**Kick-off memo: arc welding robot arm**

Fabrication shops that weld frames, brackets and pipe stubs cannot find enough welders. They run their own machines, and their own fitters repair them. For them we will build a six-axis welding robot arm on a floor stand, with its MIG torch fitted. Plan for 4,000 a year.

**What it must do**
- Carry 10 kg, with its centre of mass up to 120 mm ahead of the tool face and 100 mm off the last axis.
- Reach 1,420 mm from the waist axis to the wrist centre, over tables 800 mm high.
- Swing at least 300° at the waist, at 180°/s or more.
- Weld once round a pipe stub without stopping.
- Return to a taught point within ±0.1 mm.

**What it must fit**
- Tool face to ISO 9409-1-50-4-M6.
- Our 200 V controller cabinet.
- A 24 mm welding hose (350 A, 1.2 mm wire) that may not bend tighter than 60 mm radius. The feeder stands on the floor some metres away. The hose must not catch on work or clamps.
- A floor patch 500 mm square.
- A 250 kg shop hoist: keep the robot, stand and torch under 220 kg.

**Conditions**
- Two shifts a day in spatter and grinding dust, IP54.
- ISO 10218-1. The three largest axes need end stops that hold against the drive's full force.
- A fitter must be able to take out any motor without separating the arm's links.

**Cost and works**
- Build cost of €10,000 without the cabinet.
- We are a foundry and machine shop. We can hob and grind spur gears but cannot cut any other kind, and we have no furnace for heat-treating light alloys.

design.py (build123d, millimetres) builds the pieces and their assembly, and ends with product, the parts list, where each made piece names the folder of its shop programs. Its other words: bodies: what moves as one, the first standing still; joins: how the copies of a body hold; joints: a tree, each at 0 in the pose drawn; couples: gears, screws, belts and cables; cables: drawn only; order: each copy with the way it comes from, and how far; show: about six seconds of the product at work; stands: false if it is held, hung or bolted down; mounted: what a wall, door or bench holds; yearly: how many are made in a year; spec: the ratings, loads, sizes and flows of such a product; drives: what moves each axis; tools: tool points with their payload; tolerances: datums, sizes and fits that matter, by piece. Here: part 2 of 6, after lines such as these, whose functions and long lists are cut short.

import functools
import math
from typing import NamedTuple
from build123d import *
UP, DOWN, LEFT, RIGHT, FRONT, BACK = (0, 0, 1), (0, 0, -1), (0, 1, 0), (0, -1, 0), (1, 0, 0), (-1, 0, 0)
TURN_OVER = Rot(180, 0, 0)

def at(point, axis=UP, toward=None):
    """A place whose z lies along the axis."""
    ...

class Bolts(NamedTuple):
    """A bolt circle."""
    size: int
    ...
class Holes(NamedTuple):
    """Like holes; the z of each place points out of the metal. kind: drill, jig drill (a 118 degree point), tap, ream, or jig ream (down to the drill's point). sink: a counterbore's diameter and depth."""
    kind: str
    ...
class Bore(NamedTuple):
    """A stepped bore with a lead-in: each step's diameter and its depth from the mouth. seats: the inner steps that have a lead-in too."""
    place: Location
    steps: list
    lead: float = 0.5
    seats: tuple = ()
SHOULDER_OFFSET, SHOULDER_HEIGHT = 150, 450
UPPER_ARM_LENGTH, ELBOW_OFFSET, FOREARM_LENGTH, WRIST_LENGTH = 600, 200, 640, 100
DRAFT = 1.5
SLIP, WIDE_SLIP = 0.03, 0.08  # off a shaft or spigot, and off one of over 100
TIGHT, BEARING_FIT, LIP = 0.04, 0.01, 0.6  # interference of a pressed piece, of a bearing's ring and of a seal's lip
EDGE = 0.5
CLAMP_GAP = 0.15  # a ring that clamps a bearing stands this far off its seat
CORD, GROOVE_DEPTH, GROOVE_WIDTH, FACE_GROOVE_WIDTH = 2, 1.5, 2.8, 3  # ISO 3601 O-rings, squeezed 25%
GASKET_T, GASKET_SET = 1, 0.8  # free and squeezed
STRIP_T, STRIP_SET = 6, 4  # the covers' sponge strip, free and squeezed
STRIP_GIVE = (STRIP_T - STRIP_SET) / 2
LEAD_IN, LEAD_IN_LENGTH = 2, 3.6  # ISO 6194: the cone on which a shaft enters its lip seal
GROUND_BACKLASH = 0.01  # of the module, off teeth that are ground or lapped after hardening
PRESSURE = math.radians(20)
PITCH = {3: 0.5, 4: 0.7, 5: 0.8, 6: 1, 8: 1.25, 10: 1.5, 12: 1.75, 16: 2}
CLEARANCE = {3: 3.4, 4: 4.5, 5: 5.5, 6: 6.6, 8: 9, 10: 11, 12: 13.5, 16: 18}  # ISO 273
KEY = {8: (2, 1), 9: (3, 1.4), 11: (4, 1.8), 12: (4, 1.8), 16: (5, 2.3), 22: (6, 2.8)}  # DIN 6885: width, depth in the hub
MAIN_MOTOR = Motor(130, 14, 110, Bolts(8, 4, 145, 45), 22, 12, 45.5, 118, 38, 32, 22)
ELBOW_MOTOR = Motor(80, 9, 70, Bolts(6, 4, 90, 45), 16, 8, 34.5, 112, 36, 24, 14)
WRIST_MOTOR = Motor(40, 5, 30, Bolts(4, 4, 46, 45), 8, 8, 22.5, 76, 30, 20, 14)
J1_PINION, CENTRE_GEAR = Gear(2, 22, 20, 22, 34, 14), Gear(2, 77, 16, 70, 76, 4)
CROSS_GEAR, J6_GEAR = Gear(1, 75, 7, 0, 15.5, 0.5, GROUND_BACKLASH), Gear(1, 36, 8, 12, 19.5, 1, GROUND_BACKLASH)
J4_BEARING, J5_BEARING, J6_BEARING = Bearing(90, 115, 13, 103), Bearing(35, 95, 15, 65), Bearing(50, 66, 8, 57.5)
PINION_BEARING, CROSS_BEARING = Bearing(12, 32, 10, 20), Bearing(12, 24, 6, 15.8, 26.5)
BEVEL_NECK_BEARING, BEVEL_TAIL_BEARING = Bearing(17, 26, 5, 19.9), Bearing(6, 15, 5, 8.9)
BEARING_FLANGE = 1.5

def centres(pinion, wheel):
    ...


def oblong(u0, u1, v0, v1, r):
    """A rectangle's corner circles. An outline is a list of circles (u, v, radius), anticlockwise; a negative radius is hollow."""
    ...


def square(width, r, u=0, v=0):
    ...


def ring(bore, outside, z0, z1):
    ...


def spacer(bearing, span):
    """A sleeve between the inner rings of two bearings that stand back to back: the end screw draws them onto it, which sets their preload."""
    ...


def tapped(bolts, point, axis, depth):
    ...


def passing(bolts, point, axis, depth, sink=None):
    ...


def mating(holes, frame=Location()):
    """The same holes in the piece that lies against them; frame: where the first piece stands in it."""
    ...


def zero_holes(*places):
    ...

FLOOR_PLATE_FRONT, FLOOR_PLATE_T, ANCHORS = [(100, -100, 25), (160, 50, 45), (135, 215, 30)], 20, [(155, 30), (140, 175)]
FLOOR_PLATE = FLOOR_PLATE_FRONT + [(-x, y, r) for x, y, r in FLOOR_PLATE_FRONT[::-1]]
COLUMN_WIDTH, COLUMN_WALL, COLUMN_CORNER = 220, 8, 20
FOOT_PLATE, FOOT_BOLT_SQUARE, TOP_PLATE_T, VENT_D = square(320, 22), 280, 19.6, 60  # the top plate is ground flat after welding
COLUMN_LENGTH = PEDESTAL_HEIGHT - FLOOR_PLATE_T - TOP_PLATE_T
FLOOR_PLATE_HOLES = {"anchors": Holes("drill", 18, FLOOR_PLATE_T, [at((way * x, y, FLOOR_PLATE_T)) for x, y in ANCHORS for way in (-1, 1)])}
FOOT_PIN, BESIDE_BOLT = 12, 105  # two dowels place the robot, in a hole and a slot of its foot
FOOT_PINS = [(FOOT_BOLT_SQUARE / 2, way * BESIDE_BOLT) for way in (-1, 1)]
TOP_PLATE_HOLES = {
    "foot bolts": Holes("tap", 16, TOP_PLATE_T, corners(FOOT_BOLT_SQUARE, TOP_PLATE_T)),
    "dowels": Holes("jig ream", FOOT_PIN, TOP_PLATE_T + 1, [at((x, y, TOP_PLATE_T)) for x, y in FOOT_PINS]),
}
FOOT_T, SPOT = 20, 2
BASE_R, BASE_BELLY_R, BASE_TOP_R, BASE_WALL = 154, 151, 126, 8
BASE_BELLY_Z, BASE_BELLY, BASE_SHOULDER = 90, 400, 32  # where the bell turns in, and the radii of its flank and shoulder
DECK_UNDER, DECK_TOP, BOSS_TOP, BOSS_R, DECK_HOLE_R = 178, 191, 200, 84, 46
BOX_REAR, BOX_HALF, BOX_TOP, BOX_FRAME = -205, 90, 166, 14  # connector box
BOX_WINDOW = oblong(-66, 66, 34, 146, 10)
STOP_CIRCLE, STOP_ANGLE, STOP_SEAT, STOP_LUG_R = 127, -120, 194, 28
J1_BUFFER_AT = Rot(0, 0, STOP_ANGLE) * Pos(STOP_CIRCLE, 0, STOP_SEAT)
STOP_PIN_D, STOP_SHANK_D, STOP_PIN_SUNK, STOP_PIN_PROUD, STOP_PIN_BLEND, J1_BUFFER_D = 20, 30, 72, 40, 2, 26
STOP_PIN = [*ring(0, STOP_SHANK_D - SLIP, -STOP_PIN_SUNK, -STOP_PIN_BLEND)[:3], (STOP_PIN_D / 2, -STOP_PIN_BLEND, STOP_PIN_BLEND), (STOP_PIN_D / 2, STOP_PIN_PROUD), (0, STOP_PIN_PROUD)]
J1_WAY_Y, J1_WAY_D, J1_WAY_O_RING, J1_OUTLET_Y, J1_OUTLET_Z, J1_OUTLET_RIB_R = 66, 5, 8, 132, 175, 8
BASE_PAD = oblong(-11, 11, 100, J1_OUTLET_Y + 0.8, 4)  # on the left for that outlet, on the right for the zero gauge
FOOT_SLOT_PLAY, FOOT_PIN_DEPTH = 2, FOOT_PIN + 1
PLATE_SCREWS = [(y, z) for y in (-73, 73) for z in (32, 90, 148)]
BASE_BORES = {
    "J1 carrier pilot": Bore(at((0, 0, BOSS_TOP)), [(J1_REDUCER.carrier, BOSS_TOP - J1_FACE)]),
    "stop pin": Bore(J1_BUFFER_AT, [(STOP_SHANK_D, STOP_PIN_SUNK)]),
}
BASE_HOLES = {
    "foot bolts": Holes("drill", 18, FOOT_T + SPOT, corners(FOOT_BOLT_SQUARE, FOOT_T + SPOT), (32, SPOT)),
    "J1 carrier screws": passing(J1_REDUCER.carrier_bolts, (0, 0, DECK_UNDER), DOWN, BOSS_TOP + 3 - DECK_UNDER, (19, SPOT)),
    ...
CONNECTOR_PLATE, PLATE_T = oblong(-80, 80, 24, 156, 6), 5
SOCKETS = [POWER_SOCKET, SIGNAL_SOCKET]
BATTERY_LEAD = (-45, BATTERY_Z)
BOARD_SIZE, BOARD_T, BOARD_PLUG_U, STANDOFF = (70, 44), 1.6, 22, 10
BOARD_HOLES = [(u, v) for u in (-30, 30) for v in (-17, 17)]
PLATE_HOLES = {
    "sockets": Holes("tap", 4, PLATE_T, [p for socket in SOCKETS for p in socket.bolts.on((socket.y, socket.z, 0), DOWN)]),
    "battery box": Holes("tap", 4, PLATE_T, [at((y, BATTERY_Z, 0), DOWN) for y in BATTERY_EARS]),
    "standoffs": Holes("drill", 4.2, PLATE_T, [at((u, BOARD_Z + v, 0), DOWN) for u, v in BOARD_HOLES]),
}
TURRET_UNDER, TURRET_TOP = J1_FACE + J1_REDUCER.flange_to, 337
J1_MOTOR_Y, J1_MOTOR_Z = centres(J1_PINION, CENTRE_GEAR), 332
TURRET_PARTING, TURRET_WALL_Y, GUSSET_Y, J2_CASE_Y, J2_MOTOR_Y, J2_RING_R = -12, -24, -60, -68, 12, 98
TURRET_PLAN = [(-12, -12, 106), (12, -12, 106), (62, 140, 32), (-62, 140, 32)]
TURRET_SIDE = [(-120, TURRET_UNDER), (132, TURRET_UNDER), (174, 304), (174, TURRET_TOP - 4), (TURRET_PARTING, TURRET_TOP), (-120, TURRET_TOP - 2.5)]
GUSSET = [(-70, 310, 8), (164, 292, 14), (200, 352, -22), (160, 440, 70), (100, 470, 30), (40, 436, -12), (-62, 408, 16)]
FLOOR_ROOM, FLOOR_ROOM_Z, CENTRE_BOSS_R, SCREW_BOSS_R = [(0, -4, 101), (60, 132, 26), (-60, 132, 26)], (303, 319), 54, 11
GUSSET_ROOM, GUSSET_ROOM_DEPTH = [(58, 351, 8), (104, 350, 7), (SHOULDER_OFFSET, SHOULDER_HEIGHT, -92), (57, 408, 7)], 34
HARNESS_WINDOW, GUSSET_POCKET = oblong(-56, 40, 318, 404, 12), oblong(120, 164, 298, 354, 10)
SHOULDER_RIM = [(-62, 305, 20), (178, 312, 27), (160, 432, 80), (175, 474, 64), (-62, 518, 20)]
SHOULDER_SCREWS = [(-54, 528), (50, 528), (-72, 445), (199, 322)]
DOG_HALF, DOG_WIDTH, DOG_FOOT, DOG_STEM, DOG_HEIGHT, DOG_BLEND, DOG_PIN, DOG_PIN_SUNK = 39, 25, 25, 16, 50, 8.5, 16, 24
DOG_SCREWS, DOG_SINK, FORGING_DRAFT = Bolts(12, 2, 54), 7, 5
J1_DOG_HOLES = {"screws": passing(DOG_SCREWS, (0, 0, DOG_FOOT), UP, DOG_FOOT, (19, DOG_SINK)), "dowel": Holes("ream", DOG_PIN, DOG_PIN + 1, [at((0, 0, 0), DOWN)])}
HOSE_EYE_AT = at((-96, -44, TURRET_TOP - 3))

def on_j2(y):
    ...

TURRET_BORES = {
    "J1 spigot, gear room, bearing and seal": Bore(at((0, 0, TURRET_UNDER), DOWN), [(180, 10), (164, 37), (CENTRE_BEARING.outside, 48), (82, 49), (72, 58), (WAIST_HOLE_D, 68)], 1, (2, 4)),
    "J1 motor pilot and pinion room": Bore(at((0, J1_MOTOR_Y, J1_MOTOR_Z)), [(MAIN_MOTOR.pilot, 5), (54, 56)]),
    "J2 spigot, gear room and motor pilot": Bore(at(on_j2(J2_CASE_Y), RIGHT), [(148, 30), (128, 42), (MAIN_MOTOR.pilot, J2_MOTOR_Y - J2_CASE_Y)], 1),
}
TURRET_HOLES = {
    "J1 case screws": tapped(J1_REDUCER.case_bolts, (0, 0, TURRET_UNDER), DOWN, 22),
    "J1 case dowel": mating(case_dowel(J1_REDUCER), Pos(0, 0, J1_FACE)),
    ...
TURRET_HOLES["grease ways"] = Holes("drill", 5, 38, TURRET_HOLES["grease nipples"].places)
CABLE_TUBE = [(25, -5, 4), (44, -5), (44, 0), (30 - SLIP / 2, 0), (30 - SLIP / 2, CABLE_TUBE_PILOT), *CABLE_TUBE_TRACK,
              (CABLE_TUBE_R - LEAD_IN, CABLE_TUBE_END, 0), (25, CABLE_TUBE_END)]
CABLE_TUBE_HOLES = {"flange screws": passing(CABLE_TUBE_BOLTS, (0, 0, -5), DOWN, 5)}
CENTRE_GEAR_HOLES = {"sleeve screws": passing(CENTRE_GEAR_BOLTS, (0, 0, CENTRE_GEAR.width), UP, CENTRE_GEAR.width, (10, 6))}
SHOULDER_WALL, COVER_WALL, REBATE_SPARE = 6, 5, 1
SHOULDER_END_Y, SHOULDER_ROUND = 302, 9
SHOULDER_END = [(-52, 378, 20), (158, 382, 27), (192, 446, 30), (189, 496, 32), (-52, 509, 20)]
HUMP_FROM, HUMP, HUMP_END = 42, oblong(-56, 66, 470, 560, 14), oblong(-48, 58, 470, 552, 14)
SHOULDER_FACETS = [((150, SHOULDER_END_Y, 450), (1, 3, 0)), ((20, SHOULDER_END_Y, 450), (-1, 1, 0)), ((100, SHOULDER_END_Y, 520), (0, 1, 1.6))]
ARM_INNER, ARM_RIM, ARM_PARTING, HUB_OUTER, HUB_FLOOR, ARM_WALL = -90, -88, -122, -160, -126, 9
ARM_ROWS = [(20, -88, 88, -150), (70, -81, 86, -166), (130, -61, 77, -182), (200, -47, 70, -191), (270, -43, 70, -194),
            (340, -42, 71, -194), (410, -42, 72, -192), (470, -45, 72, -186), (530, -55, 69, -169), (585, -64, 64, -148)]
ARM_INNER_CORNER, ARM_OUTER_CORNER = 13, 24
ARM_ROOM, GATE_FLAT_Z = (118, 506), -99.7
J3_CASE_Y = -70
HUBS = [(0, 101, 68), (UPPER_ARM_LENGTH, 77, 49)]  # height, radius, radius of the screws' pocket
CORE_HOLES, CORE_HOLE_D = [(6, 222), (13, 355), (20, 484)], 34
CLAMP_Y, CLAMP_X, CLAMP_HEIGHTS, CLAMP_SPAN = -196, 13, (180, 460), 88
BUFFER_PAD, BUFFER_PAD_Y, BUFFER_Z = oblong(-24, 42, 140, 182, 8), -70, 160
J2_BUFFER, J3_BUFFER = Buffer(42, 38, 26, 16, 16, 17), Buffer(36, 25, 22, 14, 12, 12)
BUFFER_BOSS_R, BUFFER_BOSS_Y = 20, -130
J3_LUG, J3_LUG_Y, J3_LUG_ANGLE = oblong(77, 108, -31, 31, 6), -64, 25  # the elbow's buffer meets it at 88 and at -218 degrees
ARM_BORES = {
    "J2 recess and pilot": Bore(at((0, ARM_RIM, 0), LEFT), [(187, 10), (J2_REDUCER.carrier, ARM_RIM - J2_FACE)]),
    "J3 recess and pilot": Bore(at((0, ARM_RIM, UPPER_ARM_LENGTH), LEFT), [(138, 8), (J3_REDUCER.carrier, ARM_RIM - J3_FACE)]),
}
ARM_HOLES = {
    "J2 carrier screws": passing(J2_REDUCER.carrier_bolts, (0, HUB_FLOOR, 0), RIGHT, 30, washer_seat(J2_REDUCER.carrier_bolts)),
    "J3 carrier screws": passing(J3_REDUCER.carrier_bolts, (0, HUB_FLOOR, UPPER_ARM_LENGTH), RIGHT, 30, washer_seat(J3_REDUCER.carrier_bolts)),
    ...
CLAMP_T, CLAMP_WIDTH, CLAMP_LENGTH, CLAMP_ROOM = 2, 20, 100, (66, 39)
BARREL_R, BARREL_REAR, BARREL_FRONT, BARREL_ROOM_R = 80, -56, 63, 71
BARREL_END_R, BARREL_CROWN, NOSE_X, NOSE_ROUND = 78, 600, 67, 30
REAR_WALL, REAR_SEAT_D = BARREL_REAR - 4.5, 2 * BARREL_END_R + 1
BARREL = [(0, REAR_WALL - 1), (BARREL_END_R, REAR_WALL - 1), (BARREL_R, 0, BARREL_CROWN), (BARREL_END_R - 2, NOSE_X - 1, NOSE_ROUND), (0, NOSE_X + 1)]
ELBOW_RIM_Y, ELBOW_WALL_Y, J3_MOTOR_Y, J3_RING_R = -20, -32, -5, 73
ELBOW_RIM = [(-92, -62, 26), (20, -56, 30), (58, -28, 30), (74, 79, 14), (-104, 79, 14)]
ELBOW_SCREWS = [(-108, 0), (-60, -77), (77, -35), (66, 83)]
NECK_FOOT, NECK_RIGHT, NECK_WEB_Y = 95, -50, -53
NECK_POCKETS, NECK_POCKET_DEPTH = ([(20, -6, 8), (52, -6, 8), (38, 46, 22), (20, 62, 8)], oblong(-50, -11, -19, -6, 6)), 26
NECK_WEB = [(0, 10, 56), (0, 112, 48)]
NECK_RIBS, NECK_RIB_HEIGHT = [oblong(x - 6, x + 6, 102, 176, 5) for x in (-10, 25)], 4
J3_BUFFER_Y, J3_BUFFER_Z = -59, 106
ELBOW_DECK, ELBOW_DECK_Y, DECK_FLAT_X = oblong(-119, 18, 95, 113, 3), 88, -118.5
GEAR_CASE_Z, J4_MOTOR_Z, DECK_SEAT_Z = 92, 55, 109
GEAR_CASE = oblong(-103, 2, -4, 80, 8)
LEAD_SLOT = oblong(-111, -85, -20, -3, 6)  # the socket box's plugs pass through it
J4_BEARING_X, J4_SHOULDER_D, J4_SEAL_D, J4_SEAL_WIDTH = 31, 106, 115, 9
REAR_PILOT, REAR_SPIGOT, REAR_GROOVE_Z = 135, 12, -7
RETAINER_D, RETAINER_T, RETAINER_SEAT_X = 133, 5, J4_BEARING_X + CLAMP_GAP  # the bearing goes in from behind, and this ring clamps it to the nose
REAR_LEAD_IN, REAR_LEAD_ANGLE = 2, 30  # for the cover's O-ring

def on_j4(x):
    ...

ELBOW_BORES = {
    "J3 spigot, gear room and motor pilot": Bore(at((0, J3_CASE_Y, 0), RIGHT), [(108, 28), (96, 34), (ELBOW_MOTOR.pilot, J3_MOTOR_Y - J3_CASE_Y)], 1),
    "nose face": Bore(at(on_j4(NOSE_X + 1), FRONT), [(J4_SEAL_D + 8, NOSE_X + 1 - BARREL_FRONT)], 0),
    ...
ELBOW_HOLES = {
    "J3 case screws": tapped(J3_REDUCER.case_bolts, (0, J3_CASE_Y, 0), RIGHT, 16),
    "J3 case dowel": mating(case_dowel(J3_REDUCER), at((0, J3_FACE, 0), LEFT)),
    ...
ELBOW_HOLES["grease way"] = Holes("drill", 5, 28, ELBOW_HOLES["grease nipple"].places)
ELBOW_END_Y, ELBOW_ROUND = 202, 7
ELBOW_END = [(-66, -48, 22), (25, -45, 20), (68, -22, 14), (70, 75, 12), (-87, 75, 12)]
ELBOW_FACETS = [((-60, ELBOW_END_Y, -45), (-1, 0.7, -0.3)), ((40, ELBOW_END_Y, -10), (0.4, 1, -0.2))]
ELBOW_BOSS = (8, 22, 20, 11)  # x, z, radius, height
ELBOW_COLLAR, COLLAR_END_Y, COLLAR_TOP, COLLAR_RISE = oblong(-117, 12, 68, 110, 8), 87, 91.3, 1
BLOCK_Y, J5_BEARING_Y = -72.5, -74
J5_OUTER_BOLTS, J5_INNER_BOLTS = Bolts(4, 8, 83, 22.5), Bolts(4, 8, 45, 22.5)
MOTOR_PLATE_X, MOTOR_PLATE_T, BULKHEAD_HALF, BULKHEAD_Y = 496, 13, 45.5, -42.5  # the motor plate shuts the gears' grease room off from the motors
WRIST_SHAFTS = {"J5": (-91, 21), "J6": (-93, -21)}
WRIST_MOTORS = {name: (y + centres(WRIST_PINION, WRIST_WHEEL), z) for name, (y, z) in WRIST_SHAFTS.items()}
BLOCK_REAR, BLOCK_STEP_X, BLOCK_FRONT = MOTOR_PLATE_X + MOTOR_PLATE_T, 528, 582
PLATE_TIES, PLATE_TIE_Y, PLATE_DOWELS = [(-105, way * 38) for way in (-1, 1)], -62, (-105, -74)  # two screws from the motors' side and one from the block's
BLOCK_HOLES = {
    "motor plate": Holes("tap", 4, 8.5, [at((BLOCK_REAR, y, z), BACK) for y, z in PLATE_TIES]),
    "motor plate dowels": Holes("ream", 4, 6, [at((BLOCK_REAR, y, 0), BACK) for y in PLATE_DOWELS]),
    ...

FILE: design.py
MOTOR_PLATE_BORES = {
    **{f"{name} motor pilot": Bore(at((MOTOR_PLATE_X, y, z), BACK), [(WRIST_MOTOR.pilot, MOTOR_PLATE_T + 0.5)], 0.3) for name, (y, z) in WRIST_MOTORS.items()},
    **{f"{name} wheel screw room": Bore(at((BLOCK_REAR, y, z), FRONT), [(13, 6)], 0) for name, (y, z) in WRIST_SHAFTS.items()},
}
MOTOR_PLATE_HOLES = {
    "motors": Holes("tap", 4, 8.5, [p for y, z in WRIST_MOTORS.values() for p in WRIST_MOTOR.bolts.on((MOTOR_PLATE_X, y, z), BACK)]),
    "screws": Holes("drill", CLEARANCE[4], MOTOR_PLATE_T, [at((MOTOR_PLATE_X, y, z), BACK) for y, z in PLATE_TIES]),
    "tie screw": Holes("tap", 4, 8.5, [at((BLOCK_REAR, PLATE_TIE_Y, 0), FRONT)]),
    "dowels": mating(BLOCK_HOLES["motor plate dowels"]),
}

# Wrist
WRIST_R, WRIST_RING_R, WRIST_REAR, WRIST_FRONT = 52, 46, 36, 79
WRIST_INNER, WRIST_SPLIT, HUB_PLATE_Y, HUB_END_Y = -28, -46, -56.5, -78
HUB_SHOULDER_Y, HUB_SHOULDER_D = J5_BEARING_Y + J5_BEARING.width, 60
# J5's grease is kept in by a lip seal on the ring gear's hub and an O-ring in the shoulder; a V-ring on the shoulder keeps grit off the bearing.
HUB_O_RING, V_RING_GROOVE, V_RING_SECTION = 52, (HUB_SHOULDER_D, 76, 4.5), 5
WRIST_SIDE = [(WRIST_FRONT, -47.5, 0), (WRIST_FRONT, 47.5, 0), (0, 0, WRIST_R)]
BEVEL_X, CROSS_GEAR_Y, CROSS_SHAFT_END, J6_RING_Y = centres(CROSS_GEAR, J6_GEAR), -37, 66.5, -104
WRIST_SCREWS, WRIST_DOWELS = [(x, way * z) for x, z in ((-33, 32.5), (10, 45), (66, 38)) for way in (-1, 1)], [(-46, 0), (45, 38)]
CAP_BOLTS, J6_RING_BOLTS = Bolts(3, 6, 80, 30), Bolts(3, 8, 43, 22.5)
TOOL_BOLTS, TOOL_PILOT, TOOL_DOWEL, HOLLOW = Bolts(6, 4, 50, 45), 63, 6, 35  # ISO 9409-1-50-4-M6
TOOL_RECESS, TOOL_RECESS_DEPTH = 31.5, 8  # it opens into the bore behind it, for the torch's hose
WRIST_PORTS = [at((0, -39, WRIST_R)), at((BEVEL_X, 0, WRIST_RING_R + 0.3))]
WRIST_BORES = {
    "J6 bearing, gear room and seal": Bore(at((WRIST_FRONT, 0, 0), FRONT), [(J6_BEARING.outside, 3), (62, 35), (47, 39), (42, 45)], seats=(2,)),
    "cross gear room": Bore(at((0, WRIST_SPLIT, 0), RIGHT), [(80, 10)]),
    "bevel pinion room": Bore(at((BEVEL_X, WRIST_SPLIT, 0), RIGHT), [(41, 10), (BEVEL_NECK_BEARING.outside, 25)], seats=(1,)),
}
WRIST_HOLES = {
    "hub screws": Holes("tap", 4, 10, [at((x, WRIST_SPLIT, z), RIGHT) for x, z in WRIST_SCREWS]),
    "dowels": Holes("ream", 4, 6, [at((x, WRIST_SPLIT, z), RIGHT) for x, z in WRIST_DOWELS]),
    "bearing cap": tapped(CAP_BOLTS, (WRIST_FRONT, 0, 0), FRONT, 8),
    # Grease goes in over the cross gear, through the spur mesh, past the pinion's bearing, round the bevel ring and out above it.
    "grease plugs": Holes("tap", 6, 11, WRIST_PORTS),
    "grease ports": Holes("drill", 5, 17, WRIST_PORTS),
    "grease way": Holes("drill", 4, 22, [at((BEVEL_X, WRIST_SPLIT, -17.5), RIGHT)]),
    "zero": zero_holes(at((60, WRIST_RING_R, 0), LEFT)),  # in line with the tool flange's dowel
}
HUB_BORES = {
    "cross shaft bearings": Bore(at((0, WRIST_SPLIT, 0), LEFT), [(CROSS_BEARING.outside - BEARING_FIT, WRIST_SPLIT - HUB_END_Y + 1)]),
    "bevel tail bearing": Bore(at((BEVEL_X, WRIST_SPLIT, 0), LEFT), [(BEVEL_TAIL_BEARING.outside - BEARING_FIT, BEVEL_TAIL_BEARING.width), (12, 6)]),
}
HUB_HOLES = {
    "ring gear screws": tapped(J5_INNER_BOLTS, (0, HUB_SHOULDER_Y, 0), RIGHT, 10.1),
    "housing screws": Holes("drill", CLEARANCE[4], WRIST_SPLIT - HUB_PLATE_Y, [at((x, HUB_PLATE_Y, z), RIGHT) for x, z in WRIST_SCREWS], (8, 4.5)),
    "zero": zero_holes(at((0, (WRIST_SPLIT + HUB_PLATE_Y) / 2, WRIST_R + 0.2))),
    "dowels": Holes("ream", 4, 6, [at((x, WRIST_SPLIT, z), LEFT) for x, z in WRIST_DOWELS]),
}
CROSS_JOURNAL_R, CROSS_KEY_Z, CROSS_KEY_LENGTH = (CROSS_BEARING.bore + BEARING_FIT) / 2, 54.5, 18
CROSS_SPACER = spacer(CROSS_BEARING, WRIST_SPLIT - HUB_END_Y + 2 * BEARING_FLANGE)
CROSS_SHAFT = [(0, 0), (38.5, 0), (38.5, 7), (7.5, 7), (7.5, 7.5, 0), (CROSS_JOURNAL_R, 7.5), (CROSS_JOURNAL_R, CROSS_SHAFT_END), (0, CROSS_SHAFT_END)]
CROSS_SHAFT_HOLES = {"end screw": Holes("tap", 4, 10, [at((0, 0, CROSS_SHAFT_END))])}
# The rear seal runs on a sleeve that is pressed into the bevel ring's ground H6 bore once its teeth are cut
BEVEL_WEB_X, BEVEL_NOSE_GAP, SEAL_SLEEVE_R, SEAL_SLEEVE_SEAT, SEAL_SLEEVE_END = 66, 0.4, 20, 38, 71
SEAL_SLEEVE_TRACK = [(SEAL_SLEEVE_R, WRIST_REAR + 0.75 * LEAD_IN_LENGTH, 0), (SEAL_SLEEVE_R, BEVEL_WEB_X - EDGE)]
SEAL_SLEEVE_FIT = [((SEAL_SLEEVE_SEAT + TIGHT) / 2, x) for x in (BEVEL_WEB_X - EDGE, SEAL_SLEEVE_END)]
SEAL_SLEEVE = [(HOLLOW / 2, WRIST_REAR), (SEAL_SLEEVE_R - 0.75 * LEAD_IN, WRIST_REAR, 0), *SEAL_SLEEVE_TRACK, *SEAL_SLEEVE_FIT, (HOLLOW / 2, SEAL_SLEEVE_END)]
BEARING_CAP = [(33 + GROOVE_WIDTH, CLAMP_GAP), (44.5, CLAMP_GAP), (44.5, 14), (35.5, 14), (35.5, 9), (32.5, 9, 0), (32.5, 7), (30.5, 7), (30.5, 5), (33, 5),
               (33, GROOVE_DEPTH), (33 + GROOVE_WIDTH, GROOVE_DEPTH)]
BEARING_CAP_HOLES = {"screws": passing(CAP_BOLTS, (0, 0, 14), UP, 14, (6, 4))}
TOOL_FLANGE_TRACK = [((TOOL_PILOT - SLIP) / 2, z) for z in (-13.5, 0)]
TOOL_FLANGE = [(HOLLOW / 2, -21), (25 + BEARING_FIT / 2, -21), (25 + BEARING_FIT / 2, -16), (28, -16), (28, -13.5), *TOOL_FLANGE_TRACK,
               (TOOL_RECESS / 2, 0), (TOOL_RECESS / 2, -TOOL_RECESS_DEPTH), (HOLLOW / 2, -TOOL_RECESS_DEPTH)]
TOOL_FLANGE_HOLES = {
    "tool screws": tapped(TOOL_BOLTS, (0, 0, 0), UP, 9),
    "tool dowel": Holes("ream", TOOL_DOWEL, 7, [at((TOOL_BOLTS.circle / 2, 0, 0))]),
    "ring gear screws": passing(J6_RING_BOLTS, (0, 0, 0), UP, 21, (6, 6)),
}

# Torch: distances from the tool flange
SENSOR_X, HOLDER_X, DRIVE_X, NECK_X, DRIVE_END_X = 12, 80, 124, 245, 275
SENSOR_R, SENSOR_BOLTS, HOLDER_BOLTS = 39, Bolts(4, 4, 68), Bolts(4, 4, 46, 45)
# Dowels at each face and a key in the neck's socket bring the wire back to its place after a change
SENSOR_DOWELS = Holes("ream", 4, 6, [Rot(0, 0, angle) * Pos(33, 0, SENSOR_X) for angle in (22.5, 157.5)])
HOLDER_DOWELS = Holes("ream", 4, 6, [Rot(0, 0, angle) * at((HOLDER_BOLTS.circle / 2, 0, 0), DOWN) for angle in (0, 90)])
DRIVE_DOWEL = Holes("ream", 4, 6, [Pos(HOLDER_BOLTS.circle / 2, 0, DRIVE_X - HOLDER_X)])
TORCH_SLOT_PLAY, NECK_KEY, NECK_KEY_DEPTH, NECK_KEY_LENGTH = 1.5, 4, 1.5, 10
ADAPTER = [(TOOL_PILOT / 2, -4), (SENSOR_R, -4), (SENSOR_R, SENSOR_X), (HOLLOW / 2, SENSOR_X), (HOLLOW / 2, 0), (TOOL_PILOT / 2, 0)]
ADAPTER_HOLES = {
    "flange screws": passing(TOOL_BOLTS, (0, 0, SENSOR_X), UP, SENSOR_X, (11, 7)),
    "tool dowel": Holes("ream", TOOL_DOWEL, SENSOR_X + 0.5, [at((TOOL_BOLTS.circle / 2, 0, SENSOR_X))]),
    "dowels": SENSOR_DOWELS,
    "sensor": tapped(SENSOR_BOLTS, (0, 0, SENSOR_X), UP, 8),
}
HOLDER_LENGTH, HOLDER_R = DRIVE_X - HOLDER_X, 29
HOLDER = [(HOLLOW / 2, 0), (HOLDER_R, 0), (HOLDER_R, HOLDER_LENGTH), (HOLLOW / 2, HOLDER_LENGTH)]
HOLDER_HOLES = {
    "screws": passing(HOLDER_BOLTS, (0, 0, HOLDER_LENGTH), UP, HOLDER_LENGTH, (8, 21)),
    "dowels": HOLDER_DOWELS,
    "drive dowel": DRIVE_DOWEL,
    "set screws": Holes("tap", 6, 12.5, [at(Vector(way) * HOLDER_R + (0, 0, HOLDER_LENGTH - 12), way) for way in (RIGHT, BACK)]),
}
NECK_D, NECK_WALL, NECK_RUN, NECK_BEND, NECK_BEND_R, NECK_END = 18, 3, 80, 22, 80, 40
NECK_AT = at((NECK_X, 0, 0), FRONT, RIGHT)
NECK_TIP = NECK_AT * Pos(NECK_BEND_R, 0, NECK_RUN) * Rot(0, NECK_BEND, 0) * Pos(-NECK_BEND_R, 0, NECK_END)
DIFFUSER_THREAD, NOZZLE_THREAD, FINE_PITCH, INSULATOR_COLLAR, INSULATOR_LENGTH = 16, 20, 1, 2, 12  # M16 x 1 and M20 x 1
DIFFUSER = [(2.5, -8, 0), (4.5, -10, 0), (5.95, -10), (5.95, 0), (DIFFUSER_THREAD / 2, 0), (DIFFUSER_THREAD / 2, INSULATOR_LENGTH), (6, INSULATOR_LENGTH), (6, 26), (2.5, 26, 0)]
DIFFUSER_HOLES = {"contact tip": Holes("tap", 6, 8, [at((0, 0, 26))]), "gas ports": Holes("drill", 2, 5, [at(Vector(way) * 6 + (0, 0, 15), way) for way in (FRONT, LEFT, BACK, RIGHT)])}
NOZZLE = [(9.5, INSULATOR_COLLAR), (12, INSULATOR_COLLAR), (12, 32, 0), (9.5, 48), (7.5, 48, 0), (9.5, 32)]
NOZZLE_THREAD_END = INSULATOR_LENGTH + 2


# ---------------------------------------------------------------- features

def belt(outline):
    """The face inside straight lines drawn from circle to circle."""
    runs = []
    for (u0, v0, r0), (u1, v1, r1) in zip(outline, outline[1:] + outline[:1]):
        angle = math.atan2(v1 - v0, u1 - u0) - math.acos((r0 - r1) / math.hypot(u1 - u0, v1 - v0))
        out = Vector(math.cos(angle), math.sin(angle))
        runs.append((Vector(u0, v0) + out * r0, Vector(u1, v1) + out * r1))
    with BuildSketch(mode=Mode.PRIVATE) as sketch:
        with BuildLine():
            for (start, end), (following, _) in zip(runs, runs[1:] + runs[:1]):
                Line(start, end)
                if (following - end).length > 1e-6:
                    TangentArc(end, following, tangent=end - start)
        make_face()
    return sketch.face()


def inset(outline, by):
    return [(u, v, r - by) for u, v, r in outline]


def polygon(points):
    return Face(Wire.make_polygon(points))


def side(y):
    """The upright plane at y: u forward, v up, its normal to the right."""
    return Plane.XZ.offset(-y)


def slab(outline, plane, height, edge=0, draft=DRAFT):
    """A drafted block that stands on a plane, or hangs from it, with its far edge rounded."""
    with BuildPart(mode=Mode.PRIVATE) as block:
        extrude(belt(outline), abs(height), dir=UP, taper=draft)
        if edge:
            fillet(block.edges().group_by(Axis.Z)[-1], edge)
    return plane * (block.part if height > 0 else block.part.mirror(Plane.XY))


def half_section(profile, edge=EDGE):
    """A turned piece's section from (radius, height), anticlockwise. A third number rounds that corner, 0 keeps it sharp; other outer corners are chamfered."""
    with BuildSketch(mode=Mode.PRIVATE) as sketch:
        Polygon(*[p[:2] for p in profile], align=None)
        for before, corner, after in zip(profile[-1:] + profile, profile, profile[1:] + profile[:1]):
            come, go = Vector(corner[:2]) - Vector(before[:2]), Vector(after[:2]) - Vector(corner[:2])
            vertex = sketch.vertices().sort_by_distance((*corner[:2], 0))[0]
            if len(corner) > 2:
                if corner[2]:
                    fillet(vertex, corner[2])
            elif edge and corner[0] and come.cross(go).Z > 0:
                chamfer(vertex, min(edge, come.length / 3, go.length / 3))
    return sketch.face()


def spun(profile, edge=0):
    return Solid.revolve(Plane.XZ * half_section(profile, edge), 360, Axis.Z)


def turn(profile, edge=EDGE):
    revolve(Plane.XZ * half_section(profile, edge), Axis.Z)


def boss(r, height, edge=0):
    """A round drafted boss, r at its foot."""
    return spun([(0, 0), (r, 0), (r - height * math.tan(math.radians(DRAFT)), height, edge), (0, height)])


def drilled(holes):
    """The drill that goes first: its diameter and full-diameter depth."""
    if holes.kind == "tap":
        return round(holes.d - PITCH[holes.d] + 0.01, 1), holes.depth + 2 * PITCH[holes.d]
    return (holes.d - (0.2 if holes.d < 13 else 0.5), holes.depth + 1) if holes.kind == "ream" else (holes.d, holes.depth)


def drill(table):
    cutters = []
    for holes in table.values():
        d, depth = drilled(holes)
        steps = [*([holes.sink] if holes.sink else []), *([(holes.d, holes.depth)] if d < holes.d else []), (d, depth)]
        wall = [p for (size, end), (_, start) in zip(steps, [(0, 0), *steps]) for p in ((size / 2, -start), (size / 2, -end))]
        tip = d / 2 / math.tan(math.radians(118 if holes.kind == "jig drill" else 140) / 2)
        cutter = spun([(0, 0), *wall, (0, -depth - tip)][::-1])
        cutters += [place * cutter for place in holes.places]
    if cutters:
        add(cutters, mode=Mode.SUBTRACT, clean=False)


def bore(table):
    for place, steps, lead, seats in table.values():
        wall = []
        for k, ((d, end), (_, start)) in enumerate(zip(steps, [(0, 0), *steps])):
            size = lead * (k in (0, *seats))
            wall += [*[(d / 2 + size, -start)] * bool(size), (d / 2, -start - size), (d / 2, -end)]
        add(place * spun([(0, 0), *wall, (0, -steps[-1][1])][::-1]), mode=Mode.SUBTRACT)


def o_ring_groove(inside):
    """A face groove's two diameters and its depth."""
    return inside + CORD - FACE_GROOVE_WIDTH, inside + CORD + FACE_GROOVE_WIDTH, GROOVE_DEPTH


def face_groove(inside, place):
    small, large, depth = o_ring_groove(inside)
    add(place * spun(ring(small, large, -depth, 0)), mode=Mode.SUBTRACT)


def faceted(near, far, y0, y1, facets, edge, wall, closed=False):
    """A cover's body, lofted from y0 to y1 and cut by facets; with a wall, the room inside it."""
    with BuildPart(mode=Mode.PRIVATE) as body:
        loft([side(y0) * belt(inset(near, wall)), side(y1) * belt(inset(far, wall))], ruled=True)
        ends = [((0, y1, 0), LEFT), *([((0, y0, 0), RIGHT)] if closed else [])]
        planes = [Plane(point, z_dir=normal).offset(-wall) for point, normal in ends + facets]
        for plane in planes:
            split(bisect_by=plane, keep=Keep.BOTTOM)
        fillet([e for e in body.edges() if any(abs(plane.to_local_coords(e @ 0.5).Z) < 1e-3 for plane in planes)], edge - wall)
    return body.part


def blend(body, feature, r):
    """A body with a feature on it, and a fillet where the two meet."""
    with BuildPart(mode=Mode.PRIVATE) as both:
        add(body)
        add(feature)
        fillet(both.edges(Select.NEW), r)
    return both.part


def key_block(shaft, z0, z1, proud):
    """A key on a shaft, or its way in a hub."""
    width = KEY[shaft][0]
    return Solid.make_box(shaft / 2 + proud, width, z1 - z0, Plane((0, -width / 2, z0)))


def key(shaft, z0, z1):
    add(key_block(shaft, z0, z1, KEY[shaft][1] - 0.3))


def keyway(shaft, z0, z1):
    add(key_block(shaft, z0, z1, KEY[shaft][1]), mode=Mode.SUBTRACT)


def half_tooth(count, radius, thickness):
    """Half the angle of an involute tooth of 20 degrees, in degrees. The radius, and the thickness at the pitch circle, are in modules."""
    roll = math.acos(min(count / 2 * math.cos(PRESSURE) / radius, 1))
    return math.degrees(thickness / count + math.tan(PRESSURE) - PRESSURE - math.tan(roll) + roll)


def teeth(gear):
    """A spur gear's teeth, one of them centred on x."""
    pitch_r = gear.module * gear.teeth / 2
    root_r, tip_r = pitch_r - 1.25 * gear.module, pitch_r + gear.module
    foot_r = max(pitch_r * math.cos(PRESSURE), root_r)

    def flank(r, k, way):
        return Vector(r, 0).rotate(Axis.Z, 360 * k / gear.teeth + way * half_tooth(gear.teeth, r / gear.module, math.pi / 2 - gear.backlash))

    edges = []
    for k in range(gear.teeth):
        for way in (-1, 1):
            edges.append(Edge.make_three_point_arc(*(flank(r, k, way) for r in (foot_r, pitch_r, tip_r))))
            if foot_r > root_r:
                edges.append(Edge.make_line(flank(root_r, k, way), flank(foot_r, k, way)))
        edges += [Edge.make_line(flank(tip_r, k, -1), flank(tip_r, k, 1)), Edge.make_line(flank(root_r, k, 1), flank(root_r, k + 1, -1))]
    return Face(Wire(edges))


def bevel_teeth(bevel, apex, start=0):
    """Cuts the gaps, the first at the angle start. Each has a spur gear's form on the back cone, and tapers to the apex."""
    count = bevel.teeth / math.cos(bevel.cone)
    thickness = math.pi / 2 + 2 * bevel.shift * math.tan(PRESSURE) - GROUND_BACKLASH / 2
    radii = [count / 2 + bevel.shift + height for height in (-1.2, -0.9, -0.6, -0.1, 0.6, 1.3)]
    left = [(Vector(r, 0).rotate(Axis.Z, 180 / count - half_tooth(count, r, thickness)) - (count / 2, 0)) * bevel.module for r in radii]
    right = [Vector(p.X, -p.Y) for p in left]
    along, sections = Vector(math.sin(bevel.cone), 0, math.cos(bevel.cone)), []
    for distance in (bevel.heel - bevel.width - 2, bevel.heel + 0.5):
        plane = Plane(along * distance + (0, 0, apex), x_dir=(along.Z, 0, -along.X), z_dir=along)
        a, b = ([plane.from_local_coords(p * distance / bevel.heel) for p in flank] for flank in (left, right))
        sections.append(Wire([Edge.make_spline(a), Edge.make_line(a[-1], b[-1]), Edge.make_spline(b[::-1]), Edge.make_line(b[0], a[0])]))
    gap = Solid.make_loft(sections, ruled=True)
    add([Rot(0, 0, start + 360 * k / bevel.teeth) * gap for k in range(bevel.teeth)], mode=Mode.SUBTRACT, clean=False)


def gear_blank(gear):
    tip_r, length = gear.module * (gear.teeth / 2 + 1), gear.width + gear.hub
    return [(gear.bore / 2, 0), (tip_r, 0, 0), (tip_r, gear.width, 0), (gear.hub_d / 2, gear.width), (gear.hub_d / 2, length), (gear.bore / 2, length)]


def spur_gear(gear, holes=None):
    with BuildPart() as wheel:
        extrude(teeth(gear), gear.width, dir=UP)
        Hole(gear.hub_d / 2 - EDGE - 0.1)
        turn(ring(gear.bore, gear.hub_d, 0, gear.width + gear.hub), 0.3)
        if holes:
            drill(holes)
        else:
            keyway(gear.bore, 0, gear.width + gear.hub)
    return wheel.part


def plate(outline, thickness, holes):
    """A flat piece with round holes (u, v, diameter)."""
    with BuildPart() as sheet:
        with BuildSketch():
            add(belt(outline))
            for u, v, d in holes:
                with Locations((u, v)):
                    Circle(d / 2, mode=Mode.SUBTRACT)
        extrude(amount=thickness)
    return sheet.part


# ---------------------------------------------------------------- pedestal and base

def make_floor_plate():
    with BuildPart() as piece:
        add(plate(FLOOR_PLATE, FLOOR_PLATE_T, [(0, 0, VENT_D)]))
        drill(FLOOR_PLATE_HOLES)
    return piece.part


def make_column():
    with BuildPart() as piece:
        with BuildSketch():
            RectangleRounded(COLUMN_WIDTH, COLUMN_WIDTH, COLUMN_CORNER)
            offset(amount=-COLUMN_WALL, mode=Mode.SUBTRACT)
        extrude(amount=COLUMN_LENGTH)
    return piece.part


def make_top_plate():
    with BuildPart() as piece:
        add(plate(FOOT_PLATE, TOP_PLATE_T, [(0, 0, VENT_D)]))
        drill(TOP_PLATE_HOLES)
    return piece.part


@functools.cache
def base_skin():
    foot = FOOT_T + SPOT
    with BuildPart() as skin:
        add(slab(FOOT_PLATE, Plane.XY, foot, 3))
        turn([(0, foot - 1), (BASE_R, foot - 1), (BASE_BELLY_R, BASE_BELLY_Z, BASE_BELLY), (BASE_TOP_R, DECK_TOP, BASE_SHOULDER),
              (BOSS_R + 1, DECK_TOP, 4), (BOSS_R, BOSS_TOP), (0, BOSS_TOP)], 0)
        add(slab(oblong(BOX_REAR - 20, -80, -BOX_HALF, BOX_HALF, 12), Plane.XY, BOX_TOP, 6))
        split(bisect_by=Plane.YZ.offset(BOX_REAR))
        add(J1_BUFFER_AT * Pos(0, 0, FOOT_T - STOP_SEAT) * boss(STOP_LUG_R + 4, STOP_SEAT - FOOT_T))
        with PolarLocations(0, 2):
            add(slab(BASE_PAD, Plane.XY.offset(J1_OUTLET_Z - 38), 48, 2))
    return skin.part


@functools.cache
def base_room():
    rib = J1_OUTLET_Y - J1_WAY_Y + 6
    with BuildPart() as room:
        turn([(0, 0), (BASE_R - BASE_WALL + 1, 0), (BASE_BELLY_R - BASE_WALL, BASE_BELLY_Z, BASE_BELLY), (BASE_TOP_R - BASE_WALL + 3, DECK_UNDER, BASE_SHOULDER - BASE_WALL),
              (DECK_HOLE_R, DECK_UNDER), (DECK_HOLE_R, BOSS_TOP), (0, BOSS_TOP)], 0)
        add(slab(oblong(BOX_REAR + BOX_FRAME, -80, BASE_WALL - BOX_HALF, BOX_HALF - BASE_WALL, 14), Plane.XY.offset(12), BOX_TOP - BASE_WALL - 12, 6))
        extrude(Plane.YZ.offset(BOX_REAR) * belt(BOX_WINDOW), 2 * BOX_FRAME, dir=FRONT)
        add(J1_BUFFER_AT * TURN_OVER * boss(STOP_LUG_R, STOP_PIN_SUNK + 12, 10), mode=Mode.SUBTRACT)
        add(at((0, J1_OUTLET_Y, J1_OUTLET_Z), RIGHT) * spun([(0, 0), (J1_OUTLET_RIB_R, 0), (J1_OUTLET_RIB_R, rib, J1_OUTLET_RIB_R - 1), (0, rib)]), mode=Mode.SUBTRACT)
    return room.part


def make_base():
    with BuildPart() as piece:
        add(base_skin())
        add(base_room(), mode=Mode.SUBTRACT)
        with BuildSketch():
            with Locations(FOOT_PINS[1]):
                SlotCenterToCenter(2 * FOOT_SLOT_PLAY, FOOT_PIN, rotation=90)
        extrude(amount=FOOT_PIN_DEPTH, mode=Mode.SUBTRACT)
        bore(BASE_BORES)
        drill(BASE_HOLES)
    return piece.part


def connector_blank():
    return plate(CONNECTOR_PLATE, PLATE_T, [*[(y, z, 6) for y, z in PLATE_SCREWS], *[(socket.y, socket.z, socket.d + 1) for socket in SOCKETS], (*BATTERY_LEAD, 11)])


def make_connector_plate():
    with BuildPart() as piece:
        add(connector_blank())
        drill(PLATE_HOLES)
    return piece.part


def make_connector_gasket():
    with BuildPart() as piece:
        add(plate(CONNECTOR_PLATE, GASKET_T, [(y, z, CLEARANCE[5]) for y, z in PLATE_SCREWS]))
        extrude(belt(BOX_WINDOW), GASKET_T, dir=UP, mode=Mode.SUBTRACT)
    return piece.part


def make_battery_board():
    return plate(oblong(-BOARD_SIZE[0] / 2, BOARD_SIZE[0] / 2, -BOARD_SIZE[1] / 2, BOARD_SIZE[1] / 2, 0), BOARD_T, [(u, v, 3.2) for u, v in BOARD_HOLES])


def turned(profile, holes=None):
    with BuildPart() as piece:
        turn(profile)
        drill(holes or {})
    return piece.part


def make_cable_tube():
    return turned(CABLE_TUBE, CABLE_TUBE_HOLES)


def make_j1_stop_pin():
    return turned(STOP_PIN)


# ---------------------------------------------------------------- turret

@functools.cache
def turret_skin():
    parting = side(TURRET_PARTING)
    with BuildPart() as floor:
        extrude(Plane.XY.offset(TURRET_UNDER) * belt(TURRET_PLAN), TURRET_TOP - TURRET_UNDER, dir=UP)
        extrude(Plane.YZ * polygon(TURRET_SIDE), 130, both=True, mode=Mode.INTERSECT)
    with BuildPart() as skin:
        add(slab(GUSSET, parting, TURRET_PARTING - GUSSET_Y, 5))
        add(slab(GUSSET_POCKET, side(GUSSET_Y), GUSSET_Y - TURRET_WALL_Y + 2, 4, 3), mode=Mode.SUBTRACT)
        add(slab(SHOULDER_RIM, parting, TURRET_PARTING - TURRET_WALL_Y, 3))
        add(slab(HARNESS_WINDOW, side(GUSSET_Y), GUSSET_Y - TURRET_PARTING), mode=Mode.SUBTRACT)
        add(at(on_j2(TURRET_PARTING), RIGHT) * boss(J2_RING_R, TURRET_PARTING - J2_CASE_Y))
        add(slab(square(MAIN_MOTOR.square + 4, 14, SHOULDER_OFFSET, SHOULDER_HEIGHT), parting, TURRET_PARTING - J2_MOTOR_Y))
        add(floor.part)
        add(slab(GUSSET_ROOM, parting, GUSSET_ROOM_DEPTH, 4, 3), mode=Mode.SUBTRACT)
    return skin.part


@functools.cache
def turret_room():
    low, high = FLOOR_ROOM_Z
    with BuildPart() as room:
        with BuildSketch(Plane.XY.offset(low)):
            add(belt(FLOOR_ROOM))
        extrude(amount=high - low)
        fillet(room.edges().filter_by(Plane.XY), 4)
        add(spun(ring(0, 2 * CENTRE_BOSS_R, low, high)), mode=Mode.SUBTRACT)
        with Locations(HOSE_EYE_AT, *TURRET_HOLES["J1 motor"].places):
            Hole(SCREW_BOSS_R, TURRET_TOP - low)
    return room.part


J1_MOTOR_SEAT = oblong(-120, 120, J1_MOTOR_Y - MAIN_MOTOR.square / 2 - 2, 180, 0)


def make_turret():
    with BuildPart() as piece:
        add(turret_skin())
        add(turret_room(), mode=Mode.SUBTRACT)
        extrude(Plane.XY.offset(J1_MOTOR_Z) * belt(J1_MOTOR_SEAT), 10, dir=UP, mode=Mode.SUBTRACT)
        bore(TURRET_BORES)
        drill(TURRET_HOLES)
    return piece.part

@functools.cache
def shoulder_body(wall):
    body = faceted(SHOULDER_RIM, SHOULDER_END, TURRET_PARTING, SHOULDER_END_Y, SHOULDER_FACETS, SHOULDER_ROUND, wall)
    facets = [(Vector(point) - Vector(0, 6, 0), normal) for point, normal in SHOULDER_FACETS[1:]]
    return blend(body, faceted(HUMP, HUMP_END, HUMP_FROM, SHOULDER_END_Y - 30, facets, SHOULDER_ROUND, wall, closed=True), 6)


def cover_holes(screws, y):
    return {"screws": Holes("tap", 5, 12, [at((x, y, z), RIGHT) for x, z in screws])}


SHOULDER_COVER_HOLES, ELBOW_COVER_HOLES = cover_holes(SHOULDER_SCREWS, TURRET_PARTING), cover_holes(ELBOW_SCREWS, ELBOW_RIM_Y)


def cover_bosses(holes):
    return [place * Rot(180, 0, 0) * boss(7, 20, 5) for place in holes["screws"].places]


def rebate(rim, y, wall):
    """The rim stands back for the strip; the bosses stay, and seat the cover."""
    return Solid.extrude(side(y) * (belt(inset(rim, -wall)) - belt(inset(rim, wall + REBATE_SPARE))).face(), (0, STRIP_SET, 0))


def rim_strip(y, width, *outlines):
    with BuildPart() as strip:
        with BuildSketch(side(y + STRIP_SET + STRIP_GIVE)):
            add([belt(outline) for outline in outlines])
            add([belt(inset(outline, width)) for outline in outlines], mode=Mode.SUBTRACT)
        extrude(amount=STRIP_T)
    return strip.part


def shoulder_notch(gap=STRIP_SET):
    """Where the turret's floor passes into the cover: the floor and its motor seat, with a gap all round."""
    step, floor, seat = J1_MOTOR_SEAT[0][1] + gap, TURRET_TOP + gap, J1_MOTOR_Z + gap
    edge_y, edge_z = TURRET_SIDE[3]
    with BuildPart() as notch:
        extrude(Plane.XY.offset(TURRET_UNDER) * belt(inset(TURRET_PLAN, -gap)), floor - TURRET_UNDER, dir=UP)
        split(bisect_by=Plane((0, TURRET_PARTING, floor), z_dir=(0, TURRET_TOP - edge_z, edge_y - TURRET_PARTING)), keep=Keep.BOTTOM)
        extrude(Plane.XY.offset(seat) * belt(oblong(-130, 130, step, 190, 0)), 10, dir=UP, mode=Mode.SUBTRACT)
    return notch.part


@functools.cache
def shoulder_shell():
    return shoulder_body(0) - shoulder_body(SHOULDER_WALL)


def make_shoulder_cover():
    with BuildPart() as piece:
        add(shoulder_shell())
        add(cover_bosses(SHOULDER_COVER_HOLES))
        add([shoulder_notch(), rebate(SHOULDER_RIM, TURRET_PARTING, SHOULDER_WALL)], mode=Mode.SUBTRACT)
        drill(SHOULDER_COVER_HOLES)
    return piece.part


def make_shoulder_cover_seal():
    """One closed loop, along the notch's edge and the rim."""
    with BuildPart() as piece:
        add(shoulder_shell())
        add(shoulder_notch(STRIP_SET + STRIP_GIVE), mode=Mode.INTERSECT)
        split(bisect_by=side(TURRET_PARTING + STRIP_SET), keep=Keep.BOTTOM)
        add(rim_strip(TURRET_PARTING, SHOULDER_WALL, SHOULDER_RIM))
        add(shoulder_notch(-STRIP_GIVE), mode=Mode.SUBTRACT)
    return piece.part


def make_j1_pinion():
    return spur_gear(J1_PINION)


def make_centre_gear():
    return spur_gear(CENTRE_GEAR, CENTRE_GEAR_HOLES)


def dog_forging(stock=2):
    """A T, its foot along x and its stem up, parted in its middle plane."""
    stem, r = DOG_STEM / 2, 4
    half = [(DOG_HALF - r, r - stock, r), (DOG_HALF - r, DOG_FOOT - r, r), (stem + DOG_BLEND, DOG_FOOT + DOG_BLEND, -DOG_BLEND), (stem - r, DOG_HEIGHT - r, r)]
    with BuildPart(mode=Mode.PRIVATE) as forging:
        add(slab(half + [(-u, v, radius) for u, v, radius in half[::-1]], side(0), DOG_WIDTH / 2, 2, FORGING_DRAFT))
        mirror(about=Plane.XZ)
    return forging.part


def make_j1_dog():
    with BuildPart() as piece:
        add(dog_forging())
        split(bisect_by=Plane.XY)
        drill(J1_DOG_HOLES)
    return piece.part


# ---------------------------------------------------------------- upper arm

def arm_beam(wall):
    """Widest at the parting, and leaning in from there to both faces."""
    sections = []
    for z, rear, front, outer in ARM_ROWS:
        small, large = ARM_INNER_CORNER, ARM_OUTER_CORNER
        lean = (ARM_PARTING - outer - large) / 20
        outline = [(rear + lean + large, outer + large, large), (front - lean - large, outer + large, large), (front - large, ARM_PARTING, large),
                   (front - 1 - small, ARM_INNER - small, small), (rear + 1 + small, ARM_INNER - small, small), (rear + large, ARM_PARTING, large)]
        sections.append(Plane.XY.offset(z) * belt(inset(outline, wall)))
    with BuildPart() as beam:
        loft(sections)
    return beam.part


def clamp_pad(z):
    return oblong(CLAMP_X - 51, CLAMP_X + 51, z - 13, z + 13, 8)


@functools.cache
def arm_skin():
    inner, outer, floor = ARM_PARTING - ARM_RIM, ARM_PARTING - HUB_OUTER, ARM_PARTING - HUB_FLOOR
    beam = blend(arm_beam(0), slab(BUFFER_PAD, side(ARM_INNER - 4), ARM_INNER - 4 - BUFFER_PAD_Y), 8)
    for z in CLAMP_HEIGHTS:
        beam = blend(beam, slab(clamp_pad(z), side(HUB_OUTER), HUB_OUTER - CLAMP_Y), 4)
    with BuildPart() as skin:
        add(beam)
        for z, r, pocket in HUBS:
            hub = at((0, ARM_PARTING, z), RIGHT, UP if z else DOWN)
            add(hub * spun([(0, inner), (r - 1.5, inner), (r, 0), (r - 2, outer, 14), (0, outer)]))
            add(hub * spun([(0, floor), (pocket, floor, 5), (pocket + 5, 80), (0, 80)]), mode=Mode.SUBTRACT)
        root = [(u - 17 * (k in (0, 3)), v, r) for k, (u, v, r) in enumerate(J3_LUG)]
        with Locations(Pos(0, 0, UPPER_ARM_LENGTH) * Rot(0, J3_LUG_ANGLE, 0)):
            add(slab(J3_LUG, side(ARM_PARTING), ARM_PARTING - J3_LUG_Y, 3))
            add(slab(root, side(ARM_PARTING), inner))
            add(slab(root, side(ARM_PARTING), 12, 4))
    return skin.part


@functools.cache
def arm_room():
    with BuildPart() as room:
        add(arm_beam(ARM_WALL))
        split(bisect_by=Plane.XY.offset(ARM_ROOM[0]))
        split(bisect_by=Plane.XY.offset(ARM_ROOM[1]), keep=Keep.BOTTOM)
        with BuildSketch(side(ARM_INNER + 1)):
            with Locations(*CORE_HOLES):
                Circle(CORE_HOLE_D / 2)
        extrude(amount=ARM_WALL + 6)
        add(at((0, ARM_INNER, BUFFER_Z), RIGHT) * boss(BUFFER_BOSS_R, ARM_INNER - BUFFER_BOSS_Y, 8), mode=Mode.SUBTRACT)
    return room.part


def make_upper_arm():
    with BuildPart() as piece:
        add(arm_skin())
        add(arm_room(), mode=Mode.SUBTRACT)
        split(bisect_by=Plane.XY.offset(GATE_FLAT_Z))
        bore(ARM_BORES)
        drill(ARM_HOLES)
    return piece.part


def make_harness_clamp():
    half, top, t = CLAMP_ROOM[0] / 2, CLAMP_ROOM[1], CLAMP_T
    section = half_section([(0, top), (half, top, t), (half, 0, 2 * t), (CLAMP_LENGTH / 2, 0), (CLAMP_LENGTH / 2, t), (half + t, t, t), (half + t, top + t, 2 * t), (0, top + t)], 0)
    with BuildPart() as piece:
        extrude(Plane.XZ * section, CLAMP_WIDTH / 2, both=True)
        with Locations((CLAMP_SPAN / 2, 0, t)):
            Hole(3)
        mirror(about=Plane.YZ)
    return piece.part


# ---------------------------------------------------------------- elbow

@functools.cache
def elbow_skin():
    """On the left the barrel's outline runs straight down into the neck; on the right the neck stands back for the upper arm."""
    right = [BARREL[0], (-NECK_RIGHT, BARREL[0][1]), (-NECK_RIGHT, NOSE_X - 3, NOSE_ROUND), BARREL[-1]]
    left, right = (Plane(on_j4(0), x_dir=across, z_dir=normal) * half_section(outline, 0) for outline, across, normal in ((BARREL, LEFT, DOWN), (right, RIGHT, UP)))
    with BuildPart() as skin:
        revolve(left, Axis(on_j4(0), FRONT), 270)
        extrude([left, right], ELBOW_OFFSET - NECK_FOOT, dir=DOWN)
        for lean in (-DRAFT, DRAFT):
            split(bisect_by=Plane(Pos(0, ELBOW_RIM_Y, NECK_FOOT) * Rot(lean, 0, 0)))
            split(bisect_by=Plane(Pos(REAR_WALL, 0, 0) * Rot(0, 0, lean) * at((0, 0, 0), FRONT)))
        add([slab(rib, side(BARREL_R - 4), -4 - NECK_RIB_HEIGHT, 4) for rib in NECK_RIBS])
        add(slab(ELBOW_DECK, side(0), -ELBOW_DECK_Y, draft=1.2))
        add(slab(ELBOW_DECK, side(0), -ELBOW_WALL_Y, draft=1.2))
        add(slab(ELBOW_RIM[:3] + [(74, 92, 14), (-104, 92, 14)], side(ELBOW_RIM_Y), ELBOW_RIM_Y - ELBOW_WALL_Y))
        add(slab(NECK_WEB, side(ELBOW_RIM_Y), ELBOW_RIM_Y - NECK_WEB_Y, 6))
        add(at((0, NECK_WEB_Y, J3_BUFFER_Z), RIGHT) * boss(J3_BUFFER.d / 2 + 3, NECK_WEB_Y - J3_BUFFER_Y + SPOT))
        add(at((0, ELBOW_RIM_Y, 0), RIGHT) * boss(J3_RING_R, ELBOW_RIM_Y - J3_CASE_Y))
        add(slab(square(ELBOW_MOTOR.square + 4, 8), side(ELBOW_RIM_Y), ELBOW_RIM_Y - J3_MOTOR_Y))
        extrude(Plane.XY.offset(GEAR_CASE_Z) * belt(GEAR_CASE), 8, dir=UP)
    return skin.part


@functools.cache
def elbow_room():
    mouth, floor, nose = REAR_PILOT / 2 - 3, RETAINER_SEAT_X - SPOT, J4_SHOULDER_D / 2 - 3
    return at(on_j4(0), FRONT) * spun([(0, BARREL_REAR), (mouth, BARREL_REAR), (mouth, BARREL_REAR + 15), (BARREL_ROOM_R, BARREL_REAR + 19, 4),
                                       (BARREL_ROOM_R, floor, 4), (nose, floor), (nose, NOSE_X + 2), (0, NOSE_X + 2)])


def neck_pockets():
    return [slab(pocket, Plane.XY.offset(NECK_FOOT - 2), NECK_POCKET_DEPTH + 2, 5) for pocket in NECK_POCKETS]


def lead_slot():
    return Solid.extrude(Plane.XY.offset(GEAR_CASE_Z - 4) * belt(LEAD_SLOT), (0, 0, 26))


DECK_SEAT = oblong(-125, -76, -40, 95, 0)


def make_elbow_housing():
    with BuildPart() as piece:
        add(elbow_skin())
        add([elbow_room(), *neck_pockets(), lead_slot()], mode=Mode.SUBTRACT)
        extrude(Plane.XY.offset(DECK_SEAT_Z) * belt(DECK_SEAT), 5, dir=UP, mode=Mode.SUBTRACT)
        split(bisect_by=Plane.YZ.offset(DECK_FLAT_X))
        bore(ELBOW_BORES)
        with Locations(at(on_j4(BARREL_REAR + REAR_LEAD_IN), FRONT)):
            taper = REAR_LEAD_IN * math.tan(math.radians(REAR_LEAD_ANGLE))
            Cone(REAR_PILOT / 2 + taper, REAR_PILOT / 2 - taper, 2 * REAR_LEAD_IN, mode=Mode.SUBTRACT)
        drill(ELBOW_HOLES)
    return piece.part


def elbow_collar(wall):
    return slab(inset(ELBOW_COLLAR, wall), side(ELBOW_RIM_Y), ELBOW_RIM_Y - COLLAR_END_Y + wall)


def collar_top(above=0):
    """It rises with the draft of the deck's underside."""
    return Plane(Pos(0, 0, COLLAR_TOP + above) * Rot(COLLAR_RISE, 0, 0))


@functools.cache
def elbow_cover_body(wall):
    x, z, r, height = ELBOW_BOSS
    body = faceted(ELBOW_RIM, ELBOW_END, ELBOW_RIM_Y, ELBOW_END_Y, ELBOW_FACETS, ELBOW_ROUND, wall)
    body = blend(body, at((x, ELBOW_END_Y - wall - 1, z), LEFT) * boss(r - wall, height + 1, ELBOW_ROUND - wall), 3 + wall)
    return body - elbow_collar(0).split(collar_top()) + elbow_collar(wall).split(collar_top(), Keep.BOTTOM)
